**Background**

Contractors who keep road banks, dykes and solar farms cut them with hand tools, or with ride-on mowers that can roll over. A specialist maker that sells through dealers wants a remote-controlled tracked slope mower with a 900 mm cut, so that the operator stands clear. The maker welds, folds and machines steel, and builds 300 mowers a year.

**Goals**

- Mow rough grass on banks up to 30°, both along the bank and straight up it, through a working day.
- Set the cutting height from the transmitter, from 30 to 250 mm.
- Travel at 4 km/h or more on the level.
- Mow for an hour before refuelling or recharging.
- Let a dealer change the cutter's wear parts with hand tools, without taking the cutter out of the machine.

**Constraints**

- Size: at most 1,750 mm long and 1,600 mm wide, to suit a small trailer, and 850 mm high at any setting, to pass under solar tables.
- Mass: at most 500 kg, the trailer's payload.
- Mean ground pressure: at most 15 kPa, so that wet banks are not rutted.
- Blade tips: no faster than 96.5 m/s, the usual limit for rotary mowers.
- On a stop command or a lost radio link, the machine must stand still on the bank and the blades must stop within 5 s.
- Environment: rain, dust and clippings, in air up to 40 °C.
- Cost: at most €8,000 for parts and labour, for a list price near €16,000.
- Tooling: no piece may need more than €3,000 of it. There is one welding bay, and two fitters assemble.

# The design

## What a 30° bank asks

I specify 406 kg, a weight of 3,980 N. With rolling resistance at a tenth of the weight, climbing 30° takes 3,980 × (0.50 + 0.087) = 2,340 N. For rough ground I take 2 g on everything that hangs or rolls.

Sideways rolling is no danger. The tracks' outer edges are 725 mm from the middle, so the centre of mass would have to lie 725 / tan 30° = 1,256 mm up, far above the machine.

## Where blades, engine and tracks go

| Choice | Taken | Alternative | Why it loses |
|---|---|---|---|
| Cutter's place | between the tracks | ahead of them | the staggered blades span 900 mm, which leaves 850 mm of length for tracks, with the deck hung in front |
| Blades | two of 470 mm, staggered | one of 900 mm on the crankshaft | 170 m/s at 3,600 rpm |
| | | two abreast | at 430 mm centres their circles cross, so they need timing |
| Engine's place | on the deck | on the chassis | 220 mm of height change over a 305 mm belt run tilts the belt 36° |
| Energy | petrol engine | batteries | an hour at 10 kW needs 42 lead-acid batteries of 240 Wh and 5.6 kg, 235 kg in all, which breaks the 500 kg limit; lithium would take too much of €8,000 |
| Track drive | generator and electric motors | hydraulics | pressure hoses must follow the moving engine, and a cooler is added |

The blades reach x = ±(215 + 235) = ±450 mm, a 900 mm cut with 40 mm of overlap. Their spindles are 610 mm apart, so the tip circles clear each other by 140 mm and V-belts will do. Tip speed is π × 0.47 × 60 = 89 m/s.

## Force at each axis

| Axis | Needed | Available |
|---|---|---|
| Sprocket, 30° climb | 2,340 / 2 × 0.1146 = 134 N m | 90 N m rated, 220 N m peak |
| Deck actuator, each | 2,300 N to lift, 4,600 N standing in a bump | 3,000 N |
| Blades, together | what the engine has left | 52 − 13 = 39 N m; the clutch carries 110 |
| Generator | 2 × 37 A × 48 V = 3.6 kW at the motors' rating | 5 kW; the batteries help on short climbs |

**Tracks.** Each 1.5 kW motor stands upright on a 25:1 worm box. This gives 2,900 / 25 × 0.72 m = 84 m/min, or 5 km/h. The worm loses about a quarter of the torque. A planetary box would lose less but costs more, and price decides. Rated torque then climbs only about 17° without end. For 30° all day at the full 500 kg, each motor with its worm box must hold 134 × 500 / 406 = 165 N m at the sprocket, 1.8 times the present rating. Cost and mass rise, and at full speed the pair draws 3.6 × 165 / 90 = 6.6 kW, so the climb must be slower or the generator larger.

The sprocket overhangs, so it has its own shaft in two 32006 taper bearings, and the track's pull stays off the gearbox. Peak torque puts 220,000 / 3,068 = 72 MPa of shear in the shaft's 25 mm end, before the keyway's notch. The outer key is pressed harder: 14,700 N on 24 × 3 mm is 204 MPa. C45 yields at about 300 MPa, so a stronger drive with a higher peak needs a longer key. A 10 mm drive plate carries bearing housing and gearbox together.

## Keeping the tracks on and the ground whole

The tracks are 200 mm wide and lie on 913 mm of ground: 3,980 / (2 × 200 × 913) = 10.9 kPa. Four road wheels a side carry them, the middle pair on a bogie that rocks 5° each way. The idler uses the same wheel, so one casting serves ten places. Its 60 mm groove straddles horns 56 mm across. The idler slides 20 mm forward to tension the track and 50 mm back to fit it.

## Lifting 140 kg from two sides

Engine, generator and cutter rise together, about 140 kg by estimate. On each side two bell cranks, tied by bars, hang the deck from four links in all. One actuator a side pushes the bars, and about 100 mm of stroke gives 260 mm of height. An upright actuator on each side would still need a linkage to keep the deck from pitching.

At the top of travel the deck rises 125 mm per radian of crank while the actuator moves 37 mm, so each needs 70 × 9.81 × 125 / 37 = 2,300 N. Die springs on the push rod soften bumps. They close at about 5,250 N, 2.3 times that load. A 2 g bump still puts 4,600 N on the actuator's standing screw, above its 3,000 N rating, so the actuators must give way to ones rated to hold the die springs' 5,250 N standing, which may be longer and dearer. Their hold must be tested.

No shaft joins the sides. Each actuator has a potentiometer, and the controller rests whichever leads.

Two 30 mm rods guide the deck. Nose-down on 30° at the lowest cut, with 2 g, each takes 980 N at 276 mm from its foot: 270,000 / 2,651 = 102 MPa, under a third of the yield of their S355. The weld to the foot ends at that section, so its fatigue life must be worked out before release. Their bushes flare, so the deck can roll slightly without wedging. The red springs round the rods help little: about 220 N each at the lowest cut, and almost nothing at the top.

## Fuel, heat and stopping

The tank has a tap at each end, so one is under fuel on any cross slope. Driver and regulator sit in the rear box's side walls, with fins and fans outside, because their heat would otherwise warm the batteries.

A stop cuts the contactor, and spring-applied brakes hold the motors. The blade clutch brakes when it loses current. The two blades carry 0.041 kg m² × 377 rad/s = 15 N m s, so 5 s asks 3 N m, plus the pulleys' share.

## What the shop makes

| Pieces | Material | Process |
|---|---|---|
| Rails, crossmembers, track beams | S235 box tube | sawn, welded |
| Deck, plinth, rear box, tank | S235 sheet, 1.5 to 5 mm | laser-cut, folded, welded |
| Lugs, cranks, wheel plates | S235 plate | laser-cut; the deck lugs' and cranks' pin holes are drilled after welding |
| Shafts, hubs, pulleys, housings | C45 | turned |
| Sprockets, blades | 450 HB wear plate | laser-cut |
| Road wheels | ductile iron | sand-cast, turned |
| Guide bushes | acetal | turned |
| Flaps | rubber | moulded |
| Curtains | rubber sheet | cut |

At 300 a year, only the wheel and the flap need a pattern or mould. Plates locate on tube faces, which keeps fixtures simple for one bay. Engine, generator, motors, gearboxes, actuators, clutch, tracks and the electrics other than the control board are bought.

## Leads that follow the deck

Eight glands pass the cables through the rear box's front wall. Leads along the rails are tied. Those to the deck, and the fuel hose, hang with slack for its whole travel. The stiff starter lead stands in an arch and is tied twice to the solenoid.

## Building it and changing a belt

The chassis is welded and coated first. The complete deck comes up from below, then lift, wheels, drives, rear box, tracks and bumper.

For a cutter belt, the dealer removes the clutch cup's four M6 bolts, unplugs the clutch's lead and reaches each spindle pulley through a 100 mm hand hole. One M12 screw holds each blade. Only the actuators' screws would keep the raised deck off the dealer's hands, so the dealer locks it first, with the deck at its highest and the key out. On each side an M12 bolt moves from the spring bracket to the front crank's pivot lug, and the crank comes to rest on it before the deck has sunk 16 mm. The bolt takes 70 × 9.81 × 125 / 33 = 2,600 N on two sections of 76 mm², which is 17 MPa.

## Check against the brief

| Target | Verdict |
|---|---|
| 900 mm cut | met |
| 30° along the bank | roll-over met; drive met, since one track carrying all the weight would need 3,980 × 0.087 × 0.1146 = 40 N m of its rated 90; grip, engine oil supply and the stronger actuators' hold in a bump to be tested |
| 30° straight up, all day | missed: short climbs only, about 17° without end, or 15° at 441 kg; tipping back to be tested |
| Height 30 to 250 mm | met: 20 to 280 |
| 4 km/h | met: 5 |
| One hour's mowing | to be tested: the tank holds 8 L, and I expect 5 L/h |
| Dealer service | met for blades, which change in place with the deck bolted up; belts to be tried, as the right cylinder's head hangs 70 mm above half of one hand hole; changing spindle bearings to be tested |
| 1,750 × 1,600 × 850 mm | met: 1,570 × 1,450 × 743, with the guide rods at their highest |
| 500 kg | not shown: I specify 406, but my sum by assembly is nearer 441, and the stronger drives and actuators must add less than the 59 kg left; to be summed with them, then weighed |
| 15 kPa | met: 10.9, 11.8 at 441 kg, or 13.4 at the full 500 kg |
| 96.5 m/s | met: 89 |
| Standing still; blades stopped in 5 s | to be tested |
| Rain, dust, 40 °C | to be tested: I estimate 46 °C in the box, and the batteries bear 50, so fins and filters must be kept clean |
| €8,000 | not costed: parts and labour are to be priced with the stronger drives and actuators before release; worm boxes, lead-acid batteries, laser-cut plate and the shared wheel serve it |
| €3,000 tooling | not costed; only wheel and flap are in question, and their pattern and mould need quotes |
| One welding bay, two fitters | not shown: welding and assembly hours per machine, at 300 a year, are to be worked out |

The worm's lost torque and the untied lift are the trade-offs I accept for price.

Open points, which the model that follows doesn't show yet. Both hold up its release:

- track drive for the lasting climb
- lift that bears a bump

design.py (build123d, millimetres) builds the pieces and their assembly, and ends with product, the parts list, where each made piece names the folder of its shop programs. Its other words: bodies: what moves as one, the first standing still; joins: how the copies of a body hold; joints: a tree, each at 0 in the pose drawn; stops: copies that meet at the end of a range; loops: pins that close a linkage; couples: gears, screws, belts and cables; rolls: how it runs on the floor; springs: their two ends; cables: drawn only; order: each copy with the way it comes from, and how far; show: about six seconds of the product at work; along: threaded on before the wire is fixed; bends: pressed aside as the other moves; yearly: how many are made in a year; spec: the ratings, loads, sizes and flows of such a product; drives: what moves each axis. Part 1 of 5:

FILE: design.py
"""Remote-controlled tracked slope mower, 900 mm cut. y runs rearward from the front crossmember's face."""
import math
from functools import cache

from build123d import *


# ---------------------------------------------------------------- chassis
WALL, TUBE_R = 3, 5  # all box tube
CROSS_W, CROSS_H, CROSS_Z = 80, 40, 308
CROSS_TOP = CROSS_Z + CROSS_H / 2
RAIL_W, RAIL_H, RAIL_IN, RAIL_Z = 30, 80, 480, 315
RAIL_OUT = RAIL_IN + RAIL_W
RAIL_Y0, RAIL_Y1 = 25, 1022
CAP_T = 3
REAR_CROSS_Y, REAR_CROSS_H, BOX_Z = RAIL_Y1 - CROSS_H / 2, 70, 395
REAR_VENT_D = 6  # vents and drains the rear crossmember
SQUARE = 40  # bumper arms, box arms and tail member
TAIL_Y, BOX_ARM_X = 1242, 300
BOX_BOLT_YS = (1140, TAIL_Y)
CRUSH_TUBE, CRUSH_HOLE = (14, 2.5, SQUARE), 14.2  # diameter, wall and length of the tubes that the box's bolts bear on
STUB_IN, STUB_H = 385, 30  # the stubs and the rear crossmember stay 12 above the deck at its highest
TIE_YS = {-1: (860, 720), 1: (860, 720, 520, 320, 170)}  # cable ties on each rail
TIE_LEADS = ((-7, 43.6, 3.6), (-0.2, 43.1, 3.1))  # the two leads from the rail's middle, and their radii
PAD_L, PAD_H, PAD_T = 112, 36, 10
ARM_X, ARM_L, ARM_RISE, ARM_BOLTS = 358, 240, 9, 78
ARM_PLATE_H, PLATE_T = 44, 8
ARM_Y = -PAD_T - PLATE_T
ARM_SHORT = 10  # the arm ends so far before the bumper's axis
BUMPER_D, BUMPER_HALF, BUMPER_LEG, BUMPER_SWEEP, BUMPER_TILT, BUMPER_R = 42, 505, 195, 43, 12, 90
BUMPER_Y = ARM_Y - ARM_L * math.cos(math.radians(ARM_RISE))
BUMPER_Z = CROSS_Z + ARM_L * math.sin(math.radians(ARM_RISE))
SHEET = 2
PANEL_HALF, PANEL_TOP, PANEL_DEEP, PANEL_TAB, PANEL_LOW = 335, 510, 68, 298, 267
NOTCH_TOP, NOTCH_LOW, NOTCH_Z = 135, 72, 410
LAMP_X, LAMP_Z, LAMP_W, LAMP_H, LAMP_DEEP = 233, 455, 170, 96, 48
LAMP_STUDS, LAMP_STUD_DROP = 100, 62
SLOT_L, SLOT_H, SLOT_PITCH, SLOTS = 156, 12, 20, 5
SIGN_L, SIGN_H, SIGN_T, SIGN_Z = 305, 58, 0.8, 298

# ---------------------------------------------------------------- running gear
TRACK_X, TRACK_W, TRACK_PITCH, TRACK_LINKS = 625, 200, 72, 43
CARCASS, TREAD, HORN_H = 20, 18, 22
WINDOW_L, WINDOW_W = 36, 24  # between the steel cores
WHEEL_R, WHEEL_W, DRUM_R, DRUM_FILLET, GROOVE_W, WHEEL_DISH = 65, 84, 33, 4, 60, 6
WHEEL_Z = WHEEL_R + CARCASS + TREAD
FRONT_WHEEL_Y, REAR_WHEEL_Y, IDLER_Z = 72, 985, 265
IDLER_OUT, IDLER_IN = 20, 50  # the idler's slot: forward to tension the track, and back to lever its horns over the rim
BOGIE_Y, BOGIE_Z, BOGIE_HALF = 545, 158, 180
BOGIE_HORN, BOGIE_ROCK = (70, 20), 5  # at the stop the rising wheel is 21 under the beam
SPROCKET_Y, SPROCKET_Z, TEETH, SPROCKET_T = 1135, 312, 10, 20
PITCH_R = TEETH * TRACK_PITCH / 2 / math.pi
SPROCKET_BOLTS, SPROCKET_PCD = 5, 80
FORK_GAP = 90  # welded on a spacer 0.5 wider, and drawn in by the axle bolts
FORK_OFF, FORK_OUT = (FORK_GAP + PLATE_T) / 2, FORK_GAP / 2 + PLATE_T
BEAM_W, BEAM_H, BEAM_Z, BEAM_Y0, BEAM_Y1 = 120, 60, 235, 150, 1000
BEAM_LOW, BEAM_TOP = BEAM_Z - BEAM_H / 2, BEAM_Z + BEAM_H / 2
OUTRIGGER_YS, OUTRIGGER_GAP, CHEEK_T = (240, 925), 64, 5
OUTRIGGER_RIDGE = ((RAIL_OUT, 332), (590, 312), (686, 312), (722, 262))
SKID_L, SKID_T, SKID_R, SKID_GAP = 130, 15, 200, 0.5  # it carries the top run on its steel cores, between the horns
BOSS_D, BOSS_L, BOSS_BORE, BOGIE_SLEEVE_D, SADDLE_OFF = 45, 85, 34, 30, 30
SLIDER, BLOCK_T, TENSION_OFF, TENSION_D, TENSION_L, LUG_T = 40, 20, 15, 12, 100, 15
BALL_D, BALL_OD, BALL_W, BALL_RING = 20, 47, 14, 28.6  # bearing 6204
WHEEL_SEAT = WHEEL_W / 2 - WHEEL_DISH - BALL_W
SPACER_HALF = WHEEL_SEAT + 0.1  # the spacer, not the wheel's shoulder, takes the axle bolt's load: 150 N m on every M20
COLLAR_D, COLLAR_L = 28, FORK_GAP / 2 - SPACER_HALF - BALL_W
AXLE_HOLE = 20.5

# ---------------------------------------------------------------- track drive
MOTOR_X, WORM_OFF, WORM_RATIO = 440, 63, 25  # worm box size 63
MOTOR_Y, MOTOR_Z = SPROCKET_Y - WORM_OFF, 440
MOTOR_W, MOTOR_BOLTS, MOTOR_FLANGE_T, COWL_D, MOTOR_H = 110, 84, 12, 122, 248
DRIVE_PLATE_T, DRIVE_PILOT, DRIVE_PCD = 10, 70, 95
HOUSING_X, HOUSING_L, HOUSING_FLANGE = RAIL_OUT + 4, 86, (6, 16)
TAPER_D, TAPER_OD, TAPER_T, SEAL_D, SEAL_W = 30, 55, 17, 35, 7  # bearing 32006
TAPER_SPAN = 76  # over the inner rings' backs
HUB_X, HUB_L, HUB_FLANGE_T, HUB_D = 604, 46, 11, 54
SHAFT_IN, SHAFT_KEY_IN, SHAFT_KEY_OUT = 400, 440, 626  # x of the inner end and of both keys

# ---------------------------------------------------------------- deck lift
PIVOT, KNEE, TIP = (50, 355), (-38, 48), (140, 85)  # the front crank's pivot; its knee and tip from there
REAR_SHIFT = (745, 27)  # from the front crank to the rear one
CRANK_X, CRANK_T, CRANK_GAP, EYE_T, EYE_R = 404, 6, 18, 15, 17
CRANK_OFF, CRANK_HALF = (CRANK_GAP + CRANK_T) / 2, CRANK_GAP / 2 + CRANK_T
PIN_D, PIN_HOLE, BUSH_D = 16, 16.2, 18
PIN_FLOAT = {16: 1, 10: 0.3}  # end play: in a welded fork, and in the actuator's eye
BAR_XS, BAR_H = (370, 497), 40
BAR_L, BAR_SLOPE = math.hypot(*REAR_SHIFT), math.degrees(math.atan2(REAR_SHIFT[1], REAR_SHIFT[0]))
BAR_GAP, ACT_X = BAR_XS[1] - BAR_XS[0] - PLATE_T, sum(BAR_XS) / 2
SLEEVE_D, SLEEVE_L = 28, BAR_GAP - 3
BRIDGE_AT, BRIDGE_H, BRIDGE_T = 268, 48, 12  # the cross plate, from the front knee; the push rod floats clear of the crank's tip
BUFFER_OD, BUFFER_BORE, BUFFER_COILS, BUFFER_L, BUFFER_FREE = 40, 20, 6, 46, 51  # die springs of ISO 10243, which give 15
PUSH_PIN = BRIDGE_T / 2 + BUFFER_L + 21  # from the cross plate's middle
ACT_EYE, ACT_SHUT, ACT_STROKE, ACT_EYE_W, ACT_PIN_D = (684, 431), 245, 110, 30, 10  # the deck takes 100 of the stroke; the limit switches are set to it
ACT_FOOT_L, ACT_FOOT_H, ACT_FOOT_R = CROSS_W - TUBE_R, 14, 19  # the lug's foot spans its stub
DECK_EYE = (178, 292)
HANGER = (PIVOT[0] + TIP[0] - DECK_EYE[0], PIVOT[1] + TIP[1] - DECK_EYE[1])
HANGER_L = math.hypot(*HANGER)
GUIDE_X, GUIDE_Y, GUIDE_D, GUIDE_TOP = 330, 455, 30, 700
FOOT_D, FOOT_T, FOOT_PCD = 70, 15, 52
BRACKET_W, BRACKET_T, BRACKET_TOP = 64, 12, RAIL_Z + RAIL_H / 2
LOCK, LOCK_EAR_R, LOCK_D, LOCK_STOW = (7, 32), 11, 12, 64  # the bolt that holds the raised deck: its place from a crank's pivot, and its stowed place from the guide
GUIDE_SEAT, GUIDE_FLANGE, GUIDE_FLANGE_T = 38, 46, 3.5  # of the bush
GUIDE_PLAY, GUIDE_LAND, GUIDE_FLARE = 1, 6, 6  # its bore flares so many degrees from a short land, so the rod may lean
SPRING_Z = BRACKET_TOP + GUIDE_FLANGE_T
SPRING_OD, SPRING_WIRE, SPRING_COILS, SPRING_L, SPRING_FREE = 40, 3, 21, 315, 372
SEAT_D, SEAT_T, CROSS_PIN_D = 52, 4, 6
CUT_Z, CUT_LOW, CUT_HIGH = 237, 20, 280

# ---------------------------------------------------------------- deck, cutter and engine
DECK_HALF, DECK_Y0, DECK_Z, DECK_T, TAIL_T, SKIRT_Z = 474, 95, 270, 3, 4, 228
SKIRT_Y1, DECK_Y1 = 950, 1110  # between them the corners are cut at 45 degrees, to pass the gearboxes
DECK_UNDER = DECK_Z - DECK_T
NOSE_Y, NOSE_Z = 17, 234
ROD_Y, ROD_Z, ROD_D, ROD_HALF, ROD_THREAD = 9, 230, 8, 488, 16
FLAPS, FLAP_PITCH, FLAP_W, FLAP_T, FLAP_DROP, KNUCKLE_D, FLAP_BORE = 11, 85, 82, 4, 45, 16, 9.7
FLAP_TOE, FLAP_HEEL = (60, 35), 11  # radius and angle of the swept-back toe; the heel meets the nose 33 degrees forward
FLAP_TUBE = (10, 0.5, FLAP_W + 0.4)  # pushed into each knuckle, so that no rubber rubs on rod or lugs
FLAP_XS = [(k - (FLAPS - 1) / 2) * FLAP_PITCH for k in range(FLAPS)]  # a lug stands between each two
CURTAIN_H, CURTAIN_T, CURTAIN_BOLT_Z, STRIP_H = 78, 4, 250, 24  # 44 hang free, and the blade is 50 away or more
CURTAIN_HALF, CURTAIN_XS, CORNER_HALF, CORNER_XS = 316, (-280, -140, 0, 140, 280), 110, (-80, 80)
ENGINE_Y, ENGINE_Z, ENGINE_BOLTS, CRANK_D = 592, 335, 190, 25.4
SPINDLE_OFF = (215, -216)  # the right spindle from the crankshaft; the left one lies opposite
SPINDLES = [(s * SPINDLE_OFF[0], ENGINE_Y + s * SPINDLE_OFF[1]) for s in (-1, 1)]
BELT_SPAN, BELT_WAY = math.hypot(*SPINDLE_OFF), math.degrees(math.atan2(SPINDLE_OFF[1], SPINDLE_OFF[0]))
GENERATOR_SPAN, GENERATOR_WAY, GENERATOR_SWING = 296.4, 43, (-10, 8)  # its swing about the post: 18 of take-up, and 14 to fit the belt
GENERATOR = (GENERATOR_SPAN * math.cos(math.radians(GENERATOR_WAY)), ENGINE_Y + GENERATOR_SPAN * math.sin(math.radians(GENERATOR_WAY)))
GENERATOR_D, GENERATOR_H, EAR_T = 165, 150, 12
POST, CLAMP, POST_TOP, KNOB_Z = (320, 748), (226, 908), 638, 551
JACK_L, JACK_GAP, JACK_RISE = 60, 17, 22  # the screw that swings the generator: length, its lug from the case, and height over the plinth
PLINTH_HALF, PLINTH_FOOT, PLINTH_T, PLINTH_Y0, PLINTH_Y1 = 290, 348, 5, 300, 970
PLINTH_BOLT_YS = (350, 600, 890)  # the guide pads span the first two
PLINTH_BOLTS = [(s * POST[0], y) for s in (-1, 1) for y in PLINTH_BOLT_YS]
HAND_HOLE, ACCESS_HOLE, LEAD_HOLE, LEAD_AT = 100, 25, 12, (0, 425)  # over each spindle, under each engine bolt, and for the clutch's lead
LEAD_CLIP, CLIP_OFF = (0, 478), 14  # on the deck, and its stud from there
CLIP_STUD = (LEAD_CLIP[0] - CLIP_OFF, LEAD_CLIP[1])
GUARD_LAP, GUARD_W, GUARD_SCREW_PITCH, GUARD_SCREW_IN = 17, 277, 230, 9  # two halves close each end of the plinth
BLADE_L, BLADE_W, BLADE_T, BEVEL, BEVEL_FROM, BEVEL_LAND = 470, 60, 5, 30, 110, 0.5  # the blades overlap by 40
BLADE_TOP = CUT_Z + BLADE_T
BLADE_PILOT, BLADE_TAP, BLADE_WASHER_D, BLADE_WASHER_T = 25, 25, 58, 8  # one M12 screw holds the blade up
SHEAR_PITCH, SHEAR_D, SHEAR_L = 40, 6, 12  # two pins drive it; if a stone shears them it slips, and tightens the screw
SPINDLE_Z, SPINDLE_L, SPINDLE_OD, SPINDLE_FLANGE, SPINDLE_FLANGE_T, SPINDLE_PCD = 252, 45, 60, 110, 9, 88
BELT_W, BELT_H, BELT_PITCH_H, BELT_ANGLE, GROOVE_DEEP = 12.7, 10, 2.8, 34, 14  # section SPA of ISO 4183
CUTTER_PD, DRIVE_PD, JOCKEY_PD, CUTTER_BELT_L = 125, 100, 90, 1060
PULLEY_R, DRIVE_PULLEY_R = CUTTER_PD / 2 + BELT_PITCH_H, DRIVE_PD / 2 + BELT_PITCH_H
# A sprung jockey pulley bears on each cutter belt's slack side. Its places are from the crankshaft: toward the spindle
JOCKEY_PIVOT, JOCKEY_ARM, JOCKEY_LEG, JOCKEY_SWING = (30, 150), 128, 100, (-4, 13)  # the swing spans 42 of belt
JOCKEY_ARM_Z, JOCKEY_BOSS_L, JOCKEY_W, JOCKEY_HUB_D, JOCKEY_HUB_W = 276, 36, 15, 26, 18
PULL_OD, PULL_WIRE, PULL_COILS, PULL_L, PULL_FREE, PULL_WAY = 24, 3, 32, 225, 125, 195  # its spring pulls with 280 N
PEG_D, PEG_L, PEG_HOOK, PEG_FOOT, PEG_SPIGOT = 12, 21, 15, 20, 8
CUTTER_BELT_ZS, GENERATOR_BELT_Z = (288, 303), 320
PULLEY_Z, PULLEY_H, SHIM_T, PULLEY_HUB_L = 279.5, 32, 2, 18
PULLEY_SEAT_Z = SPINDLE_Z + SPINDLE_L + SHIM_T
DRIVE_PULLEY_Z, DRIVE_PULLEY_L = 312, 21
WELL_W, WELL_HOLE, WELL_FLANGE, WELL_PCD, CLUTCH_Z, CLUTCH_PEG = 120, 170, 215, 192, 243, 40  # with the cup off, a belt passes round the clutch
VEE = 36  # each cylinder from straight ahead
CYLINDER_ZS = (140, 120)  # left and right, above the engine's base

# ---------------------------------------------------------------- rear box and tank
BOX_HALF, BOX_Y0, BOX_Y1, BOX_TOP = 372, 1087, 1288, 660
LID_KNEE_Y, LID_KNEE_Z = 1209, 590
LID_Y0, LID_SKIRT, GASKET_W, GASKET_T, GASKET_GAP = BOX_Y0 - 2 * SHEET, 18, 30, 6, 4  # the lid reaches down round the tub, on foam
TUB_HALF, TUB_TOP, TUB_Y1 = BOX_HALF - SHEET - 3, BOX_TOP - SHEET - GASKET_GAP, BOX_Y1 - SHEET - GASKET_GAP
BOX_LIP, LID_SCREW_Y, LID_SCREW_Z, DRAIN, DRAIN_D = 36, 1108, 417, (352, 1266), 5
LID_SCREW_XS = (-220, 0, 220)
BOX_IN, TUB_IN = BOX_Y0 + SHEET, TUB_HALF - SHEET
TANK_Y, TANK_LOW, TANK_TOP, TANK_T = 1016, 456, 652, 1.5
TANK_GAP = 10  # of open air between the tank and the box
TANK_BACK = BOX_Y0 - TANK_GAP - SHEET
NECK, NECK_D, NECK_L = (-310, 1046), 48, 28
TAP_X = 320  # one tap at each end, so the lower one is under fuel on any bank
TANK_BOLT_X, TANK_BOLT_Z, TANK_STUD_X, TANK_STUD_Z = 295, 432, 185, 630
COVER_T, COVER_Y, COVER_STUD_X, COVER_STUD_Y = 1, TANK_Y - 7, 150, TANK_Y + 10
DIAMOND, DIAMOND_PITCH, DIAMOND_Z, VENT_L, VENT_W = 54, 68, 576, 36, 4  # the side of each of the three diamonds of slots
GLANDS = {  # one for each cable: x, z and thread
    "left motor": (-343, 422, 25), "engine": (-258, 438, 16), "left lift": (-258, 411, 16), "starter": (-222, 434, 25),
    "right motor": (343, 422, 25), "right lift": (258, 438, 16), "lamps": (258, 411, 16), "generator": (222, 434, 25)}
FAN_X, FAN_Z, FAN_HOLE, FAN_GRILLE = 290, 500, 92, 116.5  # in the lid's back: one blows in and one draws out, for the batteries and the board
BATTERY, BATTERY_PITCH, BATTERY_Y, STRAP_X, STRAP_W = (77, 181, 167), 77.2, 1181.5, 212, 30
BATTERY_PAD_T = 8
BATTERY_TOP, STRAP_LEG = BOX_Z + SHEET + BATTERY[2], 2.5 * BATTERY_PITCH + 2 * SHEET
UNIT_T = 4  # feet of the electrical units
UNITS = {  # x and z on the front wall, then the studs from there
    "Contactor": (0, 624, [(-42, 0), (42, 0)]),
    "Main fuse": (-112, 618, [(-38, 0), (38, 0)]),
    "Receiver": (112, 618, [(-32, 0), (32, 0)]),
    "Board fuse": (183, 611, [(-21, 0), (21, 0)]),
}
POWER_Y, POWER_Z, POWER_STUDS = 1188, 525, [(y, z) for y in (-32, 32) for z in (-80, 80)]  # driver and regulator, on the two sides and away from the tank
POWER_H, DRIVER_T, REGULATOR_T, POWER_FLANGE = 140, 46, 28, (120, 180)  # their cases and flanges lie inside the box
SINK_HOLE = (96, 134)  # their fins and fans reach out through the box's sides, behind the track motors
FINS, FIN_PITCH, FIN_T, FIN_L, FIN_H = 12, 8, 2, 130, 45  # upright, so that rain and clippings fall through
SINK_FAN, SINK_FAN_T, SINK_FAN_SCREWS = 92, 25, 82.5
SINK_GASKET_W, SINK_GASKET_T, SINK_GASKET_OFF, SINK_GROOVE = 6, 3, 5, 2  # its middle from the opening's edge; its groove's depth, so the flange seats on the steel
BOARD_X, BOARD_Z, BOARD_L, BOARD_W, BOARD_T, STANDOFF_L = 294, 552, 130, 190, 2, 8
BOARD_HOLES = [(x, y) for x in (-60, 60) for y in (-90, 0, 90)]
PLUGS = {  # from the board's middle, right and down as its parts are seen
    "12 V": (56, 78), "right lift": (58, 47.5), "left lift": (58, 16.5), "clutch": (58, -8), "lamps": (58, -23.5), "start": (58, -39), "run": (58, -54.5), "contactor": (58, -70), "stop": (47, -88.5),
    "rocker": (16, -90), "voltmeter": (5, -90), "receiver": (-8, -90), "driver": (-26, -90), "engine": (-42, -90), "left height": (-60, -30), "right height": (-60, -15)}
SWITCH_Y, SWITCH_HOLE = 1155, 22.3
KEY_X, STOP_X, METER_X, ROCKER_X, AERIAL_X = -155, -75, 7, 99, 287
METER_HOLE, ROCKER_HOLE, AERIAL_HOLE = (46, 27), (19.2, 12.9), 10.5

# ---------------------------------------------------------------- standard parts
HEXAGON = {5: (8, 3.5, 4.7, 6.2), 6: (10, 4, 5.2, 7), 8: (13, 5.3, 6.8, 9.2), 10: (16, 6.4, 8.4, 11.4), 12: (18, 7.5, 10.8, 14.4), 16: (24, 10, 14.8, 19.6), 20: (30, 12.5, 18, 24)}  # flats, head, nut, lock nut
WASHER = {6: (6.4, 12, 1.6), 12: (13, 24, 2.5), 16: (17, 30, 3)}
THIN_NUT = {10: 5, 12: 6}
SUNK_HEAD = 26.9  # M12, ISO 10642
CIRCLIP = {10: (9.6, 1.8, 3.3), 16: (15.2, 2.2, 3.7)}  # DIN 471: groove, back, lug
GLAND = {16: (20, 24, 8, 10.2, 22, 5), 25: (30, 30, 9, 17.2, 32, 6)}  # flats, height, thread, bore; its nut's flats and height
CLEAR = {5: 5.5, 6: 6.6, 8: 9, 10: 11, 12: 13.5}

SIDES = (-1, 1)
UP, DOWN, AHEAD, ASTERN, ACROSS = (0, 0, 1), (0, 0, -1), (0, -1, 0), (0, 1, 0), (1, 0, 0)
ON = (Align.CENTER, Align.CENTER, Align.MIN)
CUT = Mode.SUBTRACT


# ================================================================ outlines
def polar(r, angle):
    return r * math.cos(math.radians(angle)), r * math.sin(math.radians(angle))


def runs(circles):
    """The straights of a band laid anticlockwise round (x, y, r): start, end and heading. r < 0 is hollow, r = 0 a corner."""
    circles, out = [(*c, 0)[:3] for c in circles], []
    for (x0, y0, r0), (x1, y1, r1) in zip(circles, circles[1:] + circles[:1]):
        a = math.atan2(y1 - y0, x1 - x0) + math.asin((r0 - r1) / math.hypot(x1 - x0, y1 - y0))
        out.append(((x0 + r0 * math.sin(a), y0 - r0 * math.cos(a)), (x1 + r1 * math.sin(a), y1 - r1 * math.cos(a)), a))
    return out


def wrap(*circles):
    """The face inside such a band."""
    straights, edges = runs(circles), []
    for (start, end, a), (following, _, _) in zip(straights, straights[1:] + straights[:1]):
        edges.append(Edge.make_line(start, end))
        if math.dist(end, following) > 1e-6:
            edges.append(Edge.make_tangent_arc(end, (math.cos(a), math.sin(a)), following))
    return Face(Wire(edges))


def corner(before, here, after, r):
    """The circle that rounds a corner of an anticlockwise outline."""
    a, b = (math.atan2(q[1] - p[1], q[0] - p[0]) for p, q in ((before, here), (here, after)))
    turn = (b - a + math.pi) % math.tau - math.pi
    r = math.copysign(r, turn)
    reach = r / math.cos(turn / 2)
    return here[0] - reach * math.sin(a + turn / 2), here[1] + reach * math.cos(a + turn / 2), r


def rounded(*points):
    """The face inside anticlockwise corners (x, y), or (x, y, radius)."""
    return wrap(*[corner(points[k - 1], p, points[(k + 1) % len(points)], p[2]) if len(p) > 2 else p for k, p in enumerate(points)])


def folded(points, t, r):
    """The section of a bent sheet: its right-hand face runs through the points; r is the inside radius."""
    bends = []
    for three in zip(points, points[1:], points[2:]):
        bends.append(corner(*three, r + t) if corner(*three, r)[2] > 0 else corner(*three, r))
    (x0, y0), (x1, y1) = points[0], points[-1]
    a, b = (math.atan2(q[1] - p[1], q[0] - p[0]) for p, q in (points[:2], points[-2:]))
    return wrap((x0, y0), *bends, (x1, y1), (x1 - t * math.sin(b), y1 + t * math.cos(b)), *[(x, y, t - k) for x, y, k in bends[::-1]], (x0 - t * math.sin(a), y0 + t * math.cos(a)))


def chamfered(profile):
    """Corners (r, z), with each (r, z, chamfer) broken."""
    out = []
    for k, p in enumerate(profile):
        for q in (profile[k - 1], profile[(k + 1) % len(profile)]) if len(p) > 2 else (None,):
            f = p[2] / math.dist(p[:2], q[:2]) if q else 0
            out.append((p[0] + (q[0] - p[0]) * f, p[1] + (q[1] - p[1]) * f) if q else p)
    return out


def half_section(profile):
    return Plane.XZ * wrap(*chamfered(profile))


def sleeve(bore, outside, length, edge=0.5):
    return [(bore / 2, 0, edge), (outside / 2, 0, edge), (outside / 2, length, edge), (bore / 2, length, edge)]


def box_section(w, h):
    outside, inside = (wrap(*[(a * (w / 2 - TUBE_R), b * (h / 2 - TUBE_R), r) for a, b in ((1, -1), (1, 1), (-1, 1), (-1, -1))]) for r in (TUBE_R, TUBE_R - WALL))
    return Plane.YZ * Face(outside.outer_wire(), [inside.outer_wire()])


def vee_groove(r, z):
    """The groove for a belt of section SPA in a pulley of that outside radius, as corners of its profile."""
    low = BELT_W / 2 - GROOVE_DEEP * math.tan(math.radians(BELT_ANGLE / 2))
    return [(r, z - BELT_W / 2), (r - GROOVE_DEEP, z - low), (r - GROOVE_DEEP, z + low), (r, z + BELT_W / 2)]


def root_of(f, low, high):
    for _ in range(50):
        mid = (low + high) / 2
        low, high = (mid, high) if f(mid) * f(low) > 0 else (low, mid)
    return mid


# ================================================================ worked out
def track_circles(idler_y, out=0):
    """The track's cord line, or a line so far outside it."""
    r = WHEEL_R + CARCASS / 2 + out
    return [(FRONT_WHEEL_Y, WHEEL_Z, r), (REAR_WHEEL_Y, WHEEL_Z, r), (SPROCKET_Y, SPROCKET_Z, PITCH_R + out), (idler_y, IDLER_Z, r)]


def stretches_of(circles):
    """Straights and arcs of a band round circles: length, start, heading, and radius if it is an arc."""
    straights, out = runs(circles), []
    for (start, end, a), following, (_, _, r) in zip(straights, straights[1:] + straights[:1], circles[1:] + circles[:1]):
        out += [(math.dist(start, end), start, a, 0), ((following[2] - a) % math.tau * r, end, a, r)]
    return out


def track_stretches(idler_y):
    return stretches_of(track_circles(idler_y))


IDLER_Y = root_of(lambda y: sum(s[0] for s in track_stretches(y)) - TRACK_LINKS * TRACK_PITCH, -100, 50)
TENSION_HEAD_Y = IDLER_Y + SLIDER / 2 + HEXAGON[TENSION_D][1]
TENSION_LUG_Y = round(TENSION_HEAD_Y + IDLER_IN + THIN_NUT[TENSION_D] + 1) + LUG_T / 2


def on_track(links):
    """So many pitches past where the track meets the sprocket: x runs along it, y inward."""
    stretches = track_stretches(IDLER_Y)
    s = (sum(p[0] for p in stretches[:3]) + links * TRACK_PITCH) % (TRACK_LINKS * TRACK_PITCH)
    for length, (x, y), a, r in stretches:
        if s <= length:
            b = a + s / r if r else a
            x, y = (x + r * (math.sin(b) - math.sin(a)), y - r * (math.cos(b) - math.cos(a))) if r else (x + s * math.cos(a), y + s * math.sin(a))
            return Location((x, y, 0), (0, 0, math.degrees(b)))
        s -= length


SPROCKET_TURN = math.degrees(track_stretches(IDLER_Y)[3][2]) - 90


def swung(point, angle):
    return polar(math.hypot(*point), math.degrees(math.atan2(point[1], point[0])) + angle)


def crank_angle(cut):
    """How far the cranks turn from where they are drawn, for that height of cut."""
    eye = (DECK_EYE[0] - PIVOT[0], DECK_EYE[1] + cut - CUT_Z - PIVOT[1])
    return root_of(lambda a: swung(TIP, a)[1] - eye[1] - math.sqrt(HANGER_L**2 - (swung(TIP, a)[0] - eye[0]) ** 2), -100, 40)


def on_bars(along, angle=0):
    return tuple(p + k + b for p, k, b in zip(PIVOT, swung(KNEE, angle), polar(along, BAR_SLOPE)))


def on_jockey(reach, angle):
    return tuple(p + q for p, q in zip(JOCKEY_PIVOT, polar(reach, angle)))


def cutter_circles(angle):
    """The pitch circles of a cutter belt, with the jockey's arm at that angle."""
    return [(0, 0, CUTTER_PD / 2), (BELT_SPAN, 0, CUTTER_PD / 2), (*on_jockey(JOCKEY_ARM, angle), JOCKEY_PD / 2)]


JOCKEY_ANGLE = root_of(lambda angle: sum(s[0] for s in stretches_of(cutter_circles(angle))) - CUTTER_BELT_L, -40, 0)
ARM_PEG = on_jockey(JOCKEY_LEG, JOCKEY_ANGLE + 90)
DECK_PEG = tuple(p + q for p, q in zip(ARM_PEG, polar(PULL_L + PEG_D + 0.7, PULL_WAY)))
ROD_EYE = on_bars(BRIDGE_AT + PUSH_PIN)
ACT_L = math.dist(ROD_EYE, ACT_EYE)


def stroke(cut):
    return math.dist(on_bars(BRIDGE_AT + PUSH_PIN, crank_angle(cut)), ACT_EYE) - ACT_L


# ================================================================ profiles of turned pieces, (r, z) or (r, z, chamfer)
PRESS = 0.01  # on the radius of a bearing's seat
WHEEL_HALF = [(DRUM_R, GROOVE_W / 2 - 2), (WHEEL_R, GROOVE_W / 2), (WHEEL_R, WHEEL_W / 2, 1.5), (58, WHEEL_W / 2), (52, WHEEL_W / 2 - WHEEL_DISH),
              (BALL_OD / 2 - PRESS, WHEEL_W / 2 - WHEEL_DISH, 0.6), (BALL_OD / 2 - PRESS, WHEEL_SEAT), (20, WHEEL_SEAT)]
WHEEL_PROFILE = [(p[0], -p[1], *p[2:]) for p in WHEEL_HALF[::-1]] + WHEEL_HALF
WHEEL_SPACER_PROFILE = sleeve(20.4, COLLAR_D, 2 * SPACER_HALF)
COLLAR_PROFILE = sleeve(20.4, COLLAR_D, COLLAR_L)
BOSS_PROFILE = sleeve(BOSS_BORE, BOSS_D, BOSS_L)
BOGIE_SLEEVE_PROFILE = sleeve(20.4, BOGIE_SLEEVE_D - 0.05, FORK_GAP)
SLEEVE_PROFILE = sleeve(BUSH_D, SLEEVE_D, SLEEVE_L)
JOCKEY_BOSS_PROFILE = sleeve(BUSH_D, SLEEVE_D, JOCKEY_BOSS_L)
PEG_PROFILE = [(0, -2.5), (PEG_SPIGOT / 2 - 0.05, -2.5, 0.5), (PEG_SPIGOT / 2 - 0.05, 0), (PEG_FOOT / 2, 0), (PEG_FOOT / 2, 2), (PEG_D / 2, 2),
               (PEG_D / 2, PEG_HOOK - 2), (4.5, PEG_HOOK - 2), (4.5, PEG_HOOK + 2), (PEG_D / 2, PEG_HOOK + 2), (PEG_D / 2, PEG_L, 1), (0, PEG_L)]
SPINDLE_SPACER_PROFILE = sleeve(20.4, COLLAR_D, SPINDLE_L - 2 * BALL_W)
HOUSING_PROFILE = [
    (24.5, TAPER_T), (TAPER_OD / 2 - PRESS, TAPER_T), (TAPER_OD / 2 - PRESS, 0, 0.6), (DRIVE_PILOT / 2 - 0.15, 0, 1), (DRIVE_PILOT / 2 - 0.15, HOUSING_FLANGE[0]),
    (57, HOUSING_FLANGE[0], 1), (57, HOUSING_FLANGE[1], 1), (36, HOUSING_FLANGE[1]), (36, HOUSING_L, 1), (TAPER_OD / 2 - PRESS, HOUSING_L, 0.6),
    (TAPER_OD / 2 - PRESS, TAPER_SPAN - TAPER_T), (24.5, TAPER_SPAN - TAPER_T)]
SHAFT_THREAD, SHAFT_END, SHAFT_TAP = (500 - SHAFT_IN, HOUSING_X + 1 - SHAFT_IN), HUB_X + HUB_L - 2 - SHAFT_IN, 24
DRIVE_SHAFT_PROFILE = [
    (0, 0), (12.49, 0, 1), (12.49, SHAFT_THREAD[0]), (TAPER_D / 2, SHAFT_THREAD[0], 1.2), (TAPER_D / 2, HOUSING_X + TAPER_SPAN - SHAFT_IN),
    (SEAL_D / 2, HOUSING_X + TAPER_SPAN - SHAFT_IN), (SEAL_D / 2, HUB_X - SHAFT_IN, 1), (14.99, HUB_X - SHAFT_IN), (14.99, SHAFT_END, 1),
    (6, SHAFT_END), (6, SHAFT_END - SHAFT_TAP), (5.1, SHAFT_END - SHAFT_TAP), (5.1, SHAFT_END - SHAFT_TAP - 6), (0, SHAFT_END - SHAFT_TAP - 9)]
HUB_PROFILE = [(15, 0, 0.6), (52, 0, 1), (52, HUB_FLANGE_T, 0.5), (HUB_D / 2, HUB_FLANGE_T), (HUB_D / 2, HUB_L, 1), (15, HUB_L, 0.6)]


def pin_profile(d, grip):
    """A headed pin with the groove of a DIN 471 circlip."""
    r, groove, z = d / 2 - 0.03, CIRCLIP[d][0] / 2, grip + PIN_FLOAT[d]
    return [(0, -4), (d / 2 + 3, -4, 0.6), (d / 2 + 3, 0), (r, 0), (r, z), (groove, z), (groove, z + 1.1), (r, z + 1.1), (r, z + 3.5, 0.8), (0, z + 3.5)]


CRANK_PIN_PROFILE, ACT_PIN_PROFILE = pin_profile(PIN_D, 2 * CRANK_HALF), pin_profile(ACT_PIN_D, ACT_EYE_W)
JOCKEY_GRIP = DECK_T + JOCKEY_BOSS_L + 2  # with the flanges of both bushes
JOCKEY_PIN_PROFILE = pin_profile(PIN_D, JOCKEY_GRIP)
BAR_GRIP = BAR_GAP + 2 * PLATE_T
BAR_PIN_PROFILE = [(0, -5), (11, -5, 1), (11, 0), (PIN_D / 2 - 0.03, 0), (PIN_D / 2 - 0.03, BAR_GRIP - 0.5, 0.5), (6, BAR_GRIP - 0.5), (6, BAR_GRIP + 20, 1), (0, BAR_GRIP + 20)]
PUSH_D, PUSH_SEAT, SOCKET_D = BUFFER_BORE - 0.5, BRIDGE_T / 2 + BUFFER_L, 23
PUSH_ROD_PROFILE = [
    (0, -PUSH_SEAT - 22), (6, -PUSH_SEAT - 22, 1), (6, -PUSH_SEAT), (PUSH_D / 2, -PUSH_SEAT, 0.5), (PUSH_D / 2, PUSH_SEAT), (BUFFER_OD / 2, PUSH_SEAT), (BUFFER_OD / 2, PUSH_SEAT + 4, 0.5),
    (ACT_EYE_W / 2, PUSH_SEAT + 4), (ACT_EYE_W / 2, PUSH_PIN + 12, 0.5), (SOCKET_D / 2, PUSH_PIN + 12, 0.5), (SOCKET_D / 2, PUSH_PIN - 13), (0, PUSH_PIN - 13)]
GUIDE_FOOT = DECK_Z + PLINTH_T
GUIDE_L, GUIDE_PIN_Z = GUIDE_TOP - GUIDE_FOOT, SPRING_Z + SPRING_L + SEAT_T + CROSS_PIN_D / 2
GUIDE_R, FLARE = (GUIDE_D + GUIDE_PLAY) / 2, math.tan(math.radians(GUIDE_FLARE))
GUIDE_MOUTH = (BRACKET_T - GUIDE_LAND) / 2
GUIDE_BUSH_PROFILE = [
    (GUIDE_R + GUIDE_MOUTH * FLARE, -BRACKET_T), (GUIDE_SEAT / 2 + 0.04, -BRACKET_T, 0.6), (GUIDE_SEAT / 2 + 0.04, 0), (GUIDE_FLANGE / 2, 0), (GUIDE_FLANGE / 2, GUIDE_FLANGE_T, 0.5),
    (GUIDE_R + (GUIDE_MOUTH + GUIDE_FLANGE_T) * FLARE, GUIDE_FLANGE_T), (GUIDE_R, -GUIDE_MOUTH), (GUIDE_R, GUIDE_MOUTH - BRACKET_T)]
SPINDLE_KEY_Z, SPINDLE_NECK = PULLEY_SEAT_Z + PULLEY_HUB_L / 2 - BLADE_TOP, PULLEY_SEAT_Z + PULLEY_HUB_L - 0.5 - BLADE_TOP
PILOT_END, SEAT_R, SEAT_H = 0.5 - BLADE_T, 28, 8.5  # the flange that the blade lies on
SPINDLE_PROFILE = [
    (0, PILOT_END + BLADE_TAP + 9), (5.1, PILOT_END + BLADE_TAP + 6), (5.1, PILOT_END + BLADE_TAP), (6, PILOT_END + BLADE_TAP), (6, PILOT_END),
    (BLADE_PILOT / 2 - 0.05, PILOT_END, 0.6), (BLADE_PILOT / 2 - 0.05, 0), (SEAT_R, 0, 0.5), (SEAT_R, SEAT_H, 0.5), (13.5, SEAT_H), (13.5, SPINDLE_Z - BLADE_TOP), (BALL_D / 2, SPINDLE_Z - BLADE_TOP),
    (BALL_D / 2, SPINDLE_NECK, 0.6), (8, SPINDLE_NECK), (8, SPINDLE_NECK + 14, 1), (0, SPINDLE_NECK + 14)]
BLADE_WASHER_PROFILE = [(CLEAR[12] / 2, 0), (BLADE_WASHER_D / 2, 0), (BLADE_WASHER_D / 2, 2), (17, BLADE_WASHER_T), (SUNK_HEAD / 2, BLADE_WASHER_T), (CLEAR[12] / 2, BLADE_WASHER_T - (SUNK_HEAD - CLEAR[12]) / 2)]
SPINDLE_FACE = DECK_UNDER - SPINDLE_Z
SPINDLE_HOUSING_PROFILE = [
    (20.5, BALL_W), (BALL_OD / 2 - PRESS, BALL_W), (BALL_OD / 2 - PRESS, 0, 0.6), (SPINDLE_OD / 2, 0, 1), (SPINDLE_OD / 2, SPINDLE_FACE - SPINDLE_FLANGE_T), (SPINDLE_FLANGE / 2, SPINDLE_FACE - SPINDLE_FLANGE_T, 1),
    (SPINDLE_FLANGE / 2, SPINDLE_FACE, 0.5), (SPINDLE_OD / 2, SPINDLE_FACE), (SPINDLE_OD / 2, SPINDLE_L, 1), (BALL_OD / 2 - PRESS, SPINDLE_L, 0.6),
    (BALL_OD / 2 - PRESS, SPINDLE_L - BALL_W), (20.5, SPINDLE_L - BALL_W)]
BELL = PULLEY_SEAT_Z - PULLEY_Z
CUTTER_GROOVES = [p for z in CUTTER_BELT_ZS for p in vee_groove(PULLEY_R, z - PULLEY_Z)]
BLADE_PULLEY_PROFILE = [
    (10.01, BELL, 0.5), (33, BELL), (33, 0, 0.5), (PULLEY_R, 0, 0.5), *CUTTER_GROOVES, (PULLEY_R, PULLEY_H, 0.5), (20, PULLEY_H), (20, BELL + PULLEY_HUB_L, 0.5), (10.01, BELL + PULLEY_HUB_L, 0.5)]
DRIVE_RIM = 2 * (GENERATOR_BELT_Z - DRIVE_PULLEY_Z)
DRIVE_PULLEY_PROFILE = [
    (CRANK_D / 2 + 0.01, 0, 0.5), (DRIVE_PULLEY_R, 0, 0.4), *vee_groove(DRIVE_PULLEY_R, DRIVE_RIM / 2), (DRIVE_PULLEY_R, DRIVE_RIM, 0.4),
    (22, DRIVE_RIM), (22, DRIVE_PULLEY_L, 0.5), (CRANK_D / 2 + 0.01, DRIVE_PULLEY_L, 0.5)]
NECK_PROFILE = [(19, -TANK_T, 0.4), (20.9, -TANK_T), (20.9, 0), (NECK_D / 2, 0), (NECK_D / 2, NECK_L, 1), (19, NECK_L, 0.5)]
TAP_BOSS_L = 14
TAP_BOSS_PROFILE = [(7, 0), (12, 0), (12, TAP_BOSS_L, 0.5), (7, TAP_BOSS_L)]


def turned(profile):
    with BuildPart() as piece:
        revolve(half_section(profile), Axis.Z)
    return piece.part


def box_tube(w, h, length, holes=()):
    """Box tube along x, with upright holes for crush tubes at those places."""
    with BuildPart() as tube:
        extrude(box_section(w, h), amount=length / 2, both=True)
        for x in holes:
            with Locations((x, 0)):
                Hole(CRUSH_HOLE / 2)
    return tube.part


def round_tube(d, wall, length):
    with BuildPart() as tube:
        Cylinder(d / 2, length, align=ON)
        Hole(d / 2 - wall)
    return tube.part


def plate(outline, t, holes=()):
    """A flat piece about z = 0, with holes (x, y, diameter)."""
    with BuildPart() as piece:
        extrude(outline, amount=t / 2, both=True)
        for x, y, d in holes:
            with Locations((x, y)):
                Hole(d / 2)
    return piece.part


def oblong(length, width, r=2):
    return rounded(*[(a * length / 2, b * width / 2, r) for a, b in ((1, -1), (1, 1), (-1, 1), (-1, -1))])


def disc(d):
    return Face(Wire.make_circle(d / 2))


def key_outline(width, length):
    return wrap(((length - width) / 2, 0, width / 2), ((width - length) / 2, 0, width / 2))


# ================================================================ chassis
def make_front_crossmember():
    return box_tube(CROSS_W, CROSS_H, 2 * RAIL_IN)


def make_side_rail():
    return box_tube(RAIL_W, RAIL_H, RAIL_Y1 - RAIL_Y0)


def make_rail_cap():
    return plate(oblong(RAIL_W, RAIL_H, TUBE_R), CAP_T)


def make_rear_crossmember():
    with BuildPart() as tube:
        extrude(box_section(CROSS_H, REAR_CROSS_H), amount=RAIL_IN, both=True)
        with Locations((0, 0, -REAR_CROSS_H / 2)):
            Cylinder(REAR_VENT_D / 2, WALL, align=ON, mode=CUT)
    return tube.part


def make_corner_gusset():
    return box_tube(SQUARE, SQUARE, RAIL_W)  # it carries the rear crossmember's upper part over the rail to the drive plate


def make_tail_member():
    return box_tube(SQUARE, SQUARE, 2 * RAIL_OUT, (-BOX_ARM_X, BOX_ARM_X))


BOX_ARM_L = TAIL_Y - SQUARE / 2 - RAIL_Y1


def make_box_arm():
    return box_tube(SQUARE, SQUARE, BOX_ARM_L, (BOX_BOLT_YS[0] - RAIL_Y1 - BOX_ARM_L / 2,))


def make_crush_tube():
    return round_tube(*CRUSH_TUBE)


def make_crank_stub():
    return box_tube(CROSS_W, STUB_H, RAIL_IN - STUB_IN)


def make_track_beam():
    return box_tube(BEAM_W, BEAM_H, BEAM_Y1 - BEAM_Y0)


def make_outrigger_cheek():
    inside, outside = TRACK_X - BEAM_W / 2 - 0.2, TRACK_X + BEAM_W / 2 + 0.2
    return plate(rounded((RAIL_OUT, RAIL_Z - RAIL_H / 2 + TUBE_R), (inside, 210), (inside, BEAM_TOP), (outside, BEAM_TOP), (outside, 168), (706, 168, 5), (706, 215, 10), (722, 235, 5),
                         *[(*p, 5) for p in OUTRIGGER_RIDGE[:0:-1]], OUTRIGGER_RIDGE[0]), CHEEK_T)


def make_outrigger_cap():
    line = [(x - 3 if k else x + 3, z - 5) for k, (x, z) in enumerate(OUTRIGGER_RIDGE)]  # it lies a weld's width below the cheeks' edge
    with BuildPart() as cap:
        extrude(folded(line[::-1], CAP_T, 4), amount=OUTRIGGER_GAP / 2, both=True)
    return cap.part


SKID_Z = OUTRIGGER_RIDGE[1][1]


def make_track_skid():
    (y0, z0), (y1, z1), heading = runs(track_circles(IDLER_Y, -CARCASS / 2))[2]  # the inside of the top run
    top = z0 + (z1 - z0) * (OUTRIGGER_YS[0] - y0) / (y1 - y0) - SKID_GAP - SKID_Z
    with BuildPart() as skid:
        with BuildSketch():
            with Locations((0, top - SKID_R / -math.cos(heading))):
                Circle(SKID_R)
            add(rounded((-SKID_L / 2, 0, 4), (SKID_L / 2, 0, 4), (SKID_L / 2, 2 * top), (-SKID_L / 2, 2 * top)), mode=Mode.INTERSECT)
        extrude(amount=SKID_T / 2, both=True)
    return skid.part

def make_front_wheel_plate():
    nose = IDLER_Y - IDLER_OUT
    with BuildPart() as fork:
        extrude(wrap((FRONT_WHEEL_Y, WHEEL_Z, 27), (185, 110, -45), (250, BEAM_LOW - 12), (250, BEAM_LOW), (BEAM_Y0, BEAM_LOW), (BEAM_Y0, BEAM_TOP), (195, BEAM_TOP), (195, BEAM_TOP + 12),
                     (nose, IDLER_Z, 32), (20, IDLER_Z - 62, -30)), amount=PLATE_T / 2, both=True)
        with Locations((FRONT_WHEEL_Y, WHEEL_Z)):
            Hole(AXLE_HOLE / 2)
        with BuildSketch():
            with Locations((IDLER_Y + (IDLER_IN - IDLER_OUT) / 2, IDLER_Z)):
                SlotCenterToCenter(IDLER_IN + IDLER_OUT, AXLE_HOLE)
        extrude(amount=PLATE_T, both=True, mode=CUT)
    return fork.part


def make_rear_wheel_plate():
    drop = BEAM_LOW - WHEEL_Z
    return plate(wrap((0, 0, 27), (BEAM_Y1 - REAR_WHEEL_Y, drop), (-110, drop), (-110, drop - 12)), PLATE_T, [(0, 0, AXLE_HOLE)])


def make_bogie_saddle():
    rise = BEAM_LOW - BOGIE_Z
    return plate(wrap((0, 0, BOSS_D / 2 + 9), (45, rise - 6), (45, rise), (-45, rise), (-45, rise - 6)), PLATE_T, [(0, 0, BOSS_D + 0.2)])


def make_bogie_boss():
    return turned(BOSS_PROFILE)


def make_bogie_sleeve():
    return turned(BOGIE_SLEEVE_PROFILE)


def make_bogie_plate():
    x, z = BOGIE_HORN
    horn, drop = BEAM_LOW - BOGIE_Z - swung(BOGIE_HORN, BOGIE_ROCK)[1], WHEEL_Z - BOGIE_Z  # the horns meet the beam
    return plate(wrap((-BOGIE_HALF, drop, 24), (0, -190, -150), (BOGIE_HALF, drop, 24), (x, z, horn), (-x, z, horn)), PLATE_T,
                 [(0, 0, AXLE_HOLE), (-BOGIE_HALF, drop, AXLE_HOLE), (BOGIE_HALF, drop, AXLE_HOLE)])


def make_tension_lug():
    return plate(rounded((-TENSION_OFF, -18), (TENSION_OFF + 2, -18, 4), (TENSION_OFF + 2, 18, 4), (-TENSION_OFF, 18)), LUG_T, [(0, 0, TENSION_D)])


def make_tension_slider():
    return plate(oblong(SLIDER, SLIDER + 4, 3), BLOCK_T, [(0, 0, AXLE_HOLE)])


DRIVE_BOLTS = [polar(DRIVE_PCD / 2, 45 + 90 * k) for k in range(4)]


def make_drive_plate():
    front, rear, top = RAIL_Y1 - 58 - SPROCKET_Y, TAIL_Y + SQUARE / 2 + 6 - SPROCKET_Y, BOX_Z + 6 - SPROCKET_Z
    return plate(rounded((front, -28, 5), (-50, -72, 30), (70, -72, 30), (rear, 30, 10), (rear, top, 5), (front, top, 10)), DRIVE_PLATE_T,
                 [(0, 0, DRIVE_PILOT), *[(*p, CLEAR[8]) for p in DRIVE_BOLTS]])


def make_pivot_lug():
    drop = CROSS_TOP - PIVOT[1]
    return plate(wrap((*LOCK, LOCK_EAR_R), (-40, drop + 6), (-40, drop), (22, drop)), EYE_T, [(0, 0, BUSH_D), (*LOCK, LOCK_D)])  # the lock bolt's thread lies in the hollow of the raised crank


STUB_Y, STUB_TOP = REAR_SHIFT[0] + CROSS_W / 2, CROSS_TOP + REAR_SHIFT[1]


def make_actuator_lug():
    y, z = REAR_SHIFT[0] - ACT_EYE[0], STUB_TOP - ACT_EYE[1]
    knee = [a - b for a, b in zip(on_bars(BAR_L, crank_angle(CUT_HIGH)), ACT_EYE)]
    hollows = [(y + PIVOT[0], z + ACT_FOOT_H + ACT_FOOT_R, -ACT_FOOT_R), (*knee, -ACT_FOOT_R)]  # they pass the rear crank's pin and its sleeve
    return plate(wrap((0, 0, 13), (y - 22, z - STUB_H + TUBE_R), (y, z - STUB_H + TUBE_R), (y, z), (y + ACT_FOOT_L, z), (y + ACT_FOOT_L, z + ACT_FOOT_H), *hollows), PLATE_T, [(0, 0, ACT_PIN_D)])


def make_spring_bracket():
    half, reach = BRACKET_W / 2, RAIL_IN - GUIDE_X
    return plate(rounded((-half, -half, 5), (reach, -half), (reach, half), (-half, half, 5)), BRACKET_T, [(0, 0, GUIDE_SEAT), (LOCK_STOW, 0, LOCK_D)])


def make_guide_bush():
    return turned(GUIDE_BUSH_PROFILE)


def make_bumper_pad():
    return plate(oblong(PAD_L, PAD_H), PAD_T, [(s * ARM_BOLTS / 2, 0, 8) for s in SIDES])


def make_bumper_plate():
    return plate(oblong(PAD_L, ARM_PLATE_H), PLATE_T, [(0, 0, 8), *[(s * ARM_BOLTS / 2, 0, CLEAR[8]) for s in SIDES]])  # the middle hole vents the arm


def make_bumper_arm():
    with BuildPart() as arm:
        extrude(Pos(-SQUARE, 0, 0) * box_section(SQUARE, SQUARE), amount=SQUARE + ARM_L - ARM_SHORT)
        split(bisect_by=Plane((0, 0, 0), z_dir=(1, 0, -math.tan(math.radians(ARM_RISE)))))
        with Locations((ARM_L, 0, 0)):
            Cylinder(BUMPER_D / 2 + 0.1, 2 * SQUARE, rotation=(90, 0, 0), mode=CUT)
    return arm.part


BUMPER_TIP = (BUMPER_HALF + polar(BUMPER_LEG, BUMPER_SWEEP)[0], polar(BUMPER_LEG, BUMPER_SWEEP)[1])


def make_bumper():
    with BuildPart() as bumper:
        with BuildLine() as path:
            FilletPolyline((-BUMPER_TIP[0], BUMPER_TIP[1]), (-BUMPER_HALF, 0), (BUMPER_HALF, 0), BUMPER_TIP, radius=BUMPER_R)
        with BuildSketch(Plane(path.wire() @ 0, z_dir=path.wire() % 0)):
            Circle(BUMPER_D / 2)
            Circle(BUMPER_D / 2 - WALL, mode=CUT)
        sweep(path=path.wire())
    return bumper.part


def make_bumper_cap():
    return plate(disc(BUMPER_D), CAP_T)


PANEL_CREST = [(PANEL_HALF, PANEL_TOP), (NOTCH_TOP, PANEL_TOP), (NOTCH_LOW, NOTCH_Z), (-NOTCH_LOW, NOTCH_Z), (-NOTCH_TOP, PANEL_TOP), (-PANEL_HALF, PANEL_TOP)]


def make_lamp_panel():
    step = CROSS_TOP + 3
    with BuildPart() as panel:
        extrude(rounded((-PANEL_HALF, step), (-PANEL_TAB, step), (-PANEL_TAB, PANEL_LOW), (PANEL_TAB, PANEL_LOW), (PANEL_TAB, step), (PANEL_HALF, step), *[(*p, 3) for p in PANEL_CREST]), amount=SHEET)
        with BuildSketch():
            with Locations(*[(s * LAMP_X, LAMP_Z) for s in SIDES]), GridLocations(0, SLOT_PITCH, 1, SLOTS):
                SlotOverall(SLOT_L, SLOT_H)
        extrude(amount=SHEET, mode=CUT)
    return panel.part


def make_panel_rim():
    with BuildPart() as rim:
        extrude(folded([(PANEL_HALF, CROSS_TOP), *PANEL_CREST, (-PANEL_HALF, CROSS_TOP)], SHEET, SHEET), amount=-PANEL_DEEP)
    return rim.part


def make_warning_plate():
    return plate(oblong(SIGN_L, SIGN_H), SIGN_T)


def make_lamp_housing():
    with BuildPart() as housing:
        extrude(oblong(LAMP_W, LAMP_H, 8), amount=LAMP_DEEP - 10)
        with Locations((0, 0, LAMP_DEEP - 10)), GridLocations(12, 0, 12, 1):
            Box(3, LAMP_H - 16, 10, align=ON)
        with Locations((0, -LAMP_STUD_DROP + 3, 0)):
            Box(LAMP_STUDS + 24, 28, UNIT_T, align=ON)
        extrude(oblong(LAMP_W - 8, LAMP_H - 4, 5), amount=24, mode=CUT)
        with Locations(*[(s * LAMP_STUDS / 2, -LAMP_STUD_DROP) for s in SIDES]):
            Hole(4)
    return housing.part


def make_lamp_reflector():
    with BuildPart() as reflector:
        extrude(Pos(0, 0, 2) * oblong(LAMP_W - 8, LAMP_H - 4, 5), amount=22)
        with Locations((0, 0, 2)), GridLocations(19.5, SLOT_PITCH, 8, SLOTS - 1):
            Cone(9, 3, 9, align=ON, mode=CUT)
    return reflector.part


def make_lamp_lens():
    with BuildPart() as lens:
        extrude(oblong(LAMP_W - 8, LAMP_H - 4, 5), amount=2)
    return lens.part


# ================================================================ running gear
def make_rubber_track():
    half, skin = TRACK_W / 2, CARCASS / 2
    lug = [(12, -19), (42, -19), (54, -3), (half, 7), (half, 25), (50, 17), (44, 21), (12, 21)]  # across, along
    crown = [(15, -13), (39, -13), (51, 2), (half - 4, 11), (half - 4, 21), (49, 12), (42, 15), (15, 15)]
    lugs = [Solid.make_loft([Wire.make_polygon([(v, y, s * u) for u, v in points]) for points, y in ((lug, 5 - skin), (crown, -skin - TREAD))], True) for s in SIDES]
    horns = [Solid.make_loft([Wire.make_polygon([(a * l, y, s * u) for a, u in ((-1, 13), (1, 13), (1, out), (-1, out))]) for l, out, y in ((13, 28, skin - 4), (7, 21, skin + HORN_H))], True) for s in SIDES]
    window = Solid.make_box(WINDOW_L, CARCASS + 16, WINDOW_W, Plane((-WINDOW_L / 2, -skin - 8, -WINDOW_W / 2)))
    tread = [on_track(k + 0.5 + s / 4) * shape for k in range(TRACK_LINKS) for s, shape in zip(SIDES, lugs)]
    tread = [lug.split(Plane.ZX) if lug.bounding_box().min.Y < -0.01 else lug for lug in tread]  # the ground presses them flat
    with BuildPart() as track:
        extrude(wrap(*track_circles(IDLER_Y, skin)), amount=half, both=True)
        extrude(wrap(*track_circles(IDLER_Y, -skin)), amount=half, both=True, mode=CUT)
        add([on_track(k) * window for k in range(TRACK_LINKS)], mode=CUT)
        add(tread + [on_track(k + 0.5) * horn for k in range(TRACK_LINKS) for horn in horns])
    return track.part


def make_road_wheel():
    with BuildPart() as wheel:
        revolve(half_section(WHEEL_PROFILE), Axis.Z)
        fillet(wheel.edges().filter_by(GeomType.CIRCLE).filter_by(lambda edge: abs(edge.radius - DRUM_R) < 0.01), DRUM_FILLET)
    return wheel.part


def make_wheel_spacer():
    return turned(WHEEL_SPACER_PROFILE)


def make_axle_collar():
    return turned(COLLAR_PROFILE)


SPROCKET_HOLES = [polar(SPROCKET_PCD / 2, 360 * k / SPROCKET_BOLTS) for k in range(SPROCKET_BOLTS)]


def make_sprocket():
    root = PITCH_R - CARCASS / 2  # the track's cores lie on it
    with BuildPart() as sprocket:
        with BuildSketch():
            Circle(root)
            with PolarLocations(0, TEETH):
                add(rounded((root - 6, -16), (root + 20, -6, 4), (root + 20, 6, 4), (root - 6, 16)))
            with PolarLocations(72, SPROCKET_BOLTS, 36):
                Circle(19, mode=CUT)
            with Locations(*SPROCKET_HOLES):
                Circle(CLEAR[10] / 2, mode=CUT)
            Circle(HUB_D / 2 + 0.2, mode=CUT)
        extrude(amount=SPROCKET_T)
    return sprocket.part


HUB_KEYWAY = (8, 18.3)  # DIN 6885: width, and reach from the axis


def make_sprocket_hub():
    with BuildPart() as hub:
        revolve(half_section(HUB_PROFILE), Axis.Z)
        Box(*HUB_KEYWAY[::-1], HUB_L, align=(Align.MIN, Align.CENTER, Align.MIN), mode=CUT)
        with Locations(*SPROCKET_HOLES):
            Hole(5)
    return hub.part


SHAFT_KEYS = [(12.5 - 4, SHAFT_KEY_IN - SHAFT_IN, 50), (15 - 4, SHAFT_KEY_OUT - SHAFT_IN, 32)]  # floor, middle, length; DIN 6885, 8 x 7


def keyway_plane(floor, z):
    return Plane((floor, 0, z), x_dir=(0, 0, 1), z_dir=(1, 0, 0))


def make_drive_shaft():
    with BuildPart() as shaft:
        revolve(half_section(DRIVE_SHAFT_PROFILE), Axis.Z)
        for floor, z, length in SHAFT_KEYS:
            extrude(keyway_plane(floor, z) * key_outline(8, length), amount=8, mode=CUT)
    return shaft.part


def make_bearing_housing():
    with BuildPart() as housing:
        revolve(half_section(HOUSING_PROFILE), Axis.Z)
        with Locations(*DRIVE_BOLTS):
            Hole(CLEAR[8] / 2)
    return housing.part


END_WASHER_T = 5


def make_end_washer():
    return plate(disc(44), END_WASHER_T, [(0, 0, CLEAR[12])])


def make_taper_outer_ring():
    return turned([(TAPER_OD / 2, 0, 0.6), (TAPER_OD / 2, 13), (25.8, 13), (22.1, 0.5), (22.1, 0)])


def make_taper_inner_ring():
    return turned([(TAPER_D / 2, 0), (19, 0), (19, 1.5), (22.33, 1.5), (25.7, 12.9), (23, 15), (20.5, 15), (20.5, TAPER_T), (TAPER_D / 2, TAPER_T, 0.6)])


def make_shaft_seal():
    return turned([(SEAL_D / 2, 0), (TAPER_OD / 2, 0), (TAPER_OD / 2, SEAL_W), (25, SEAL_W), (25, 2.5), (20.5, 2.5), (20, 6), (SEAL_D / 2, 5.5), (19, 2)])


RING_NUT_T = 7


def make_ring_nut():
    with BuildPart() as nut:
        revolve(half_section([(15, 0), (19, 0), (22.5, 2), (22.5, RING_NUT_T), (15, RING_NUT_T)]), Axis.Z)
        with PolarLocations(22.5, 4):
            Box(4, 5, RING_NUT_T, align=ON, mode=CUT)
    return nut.part
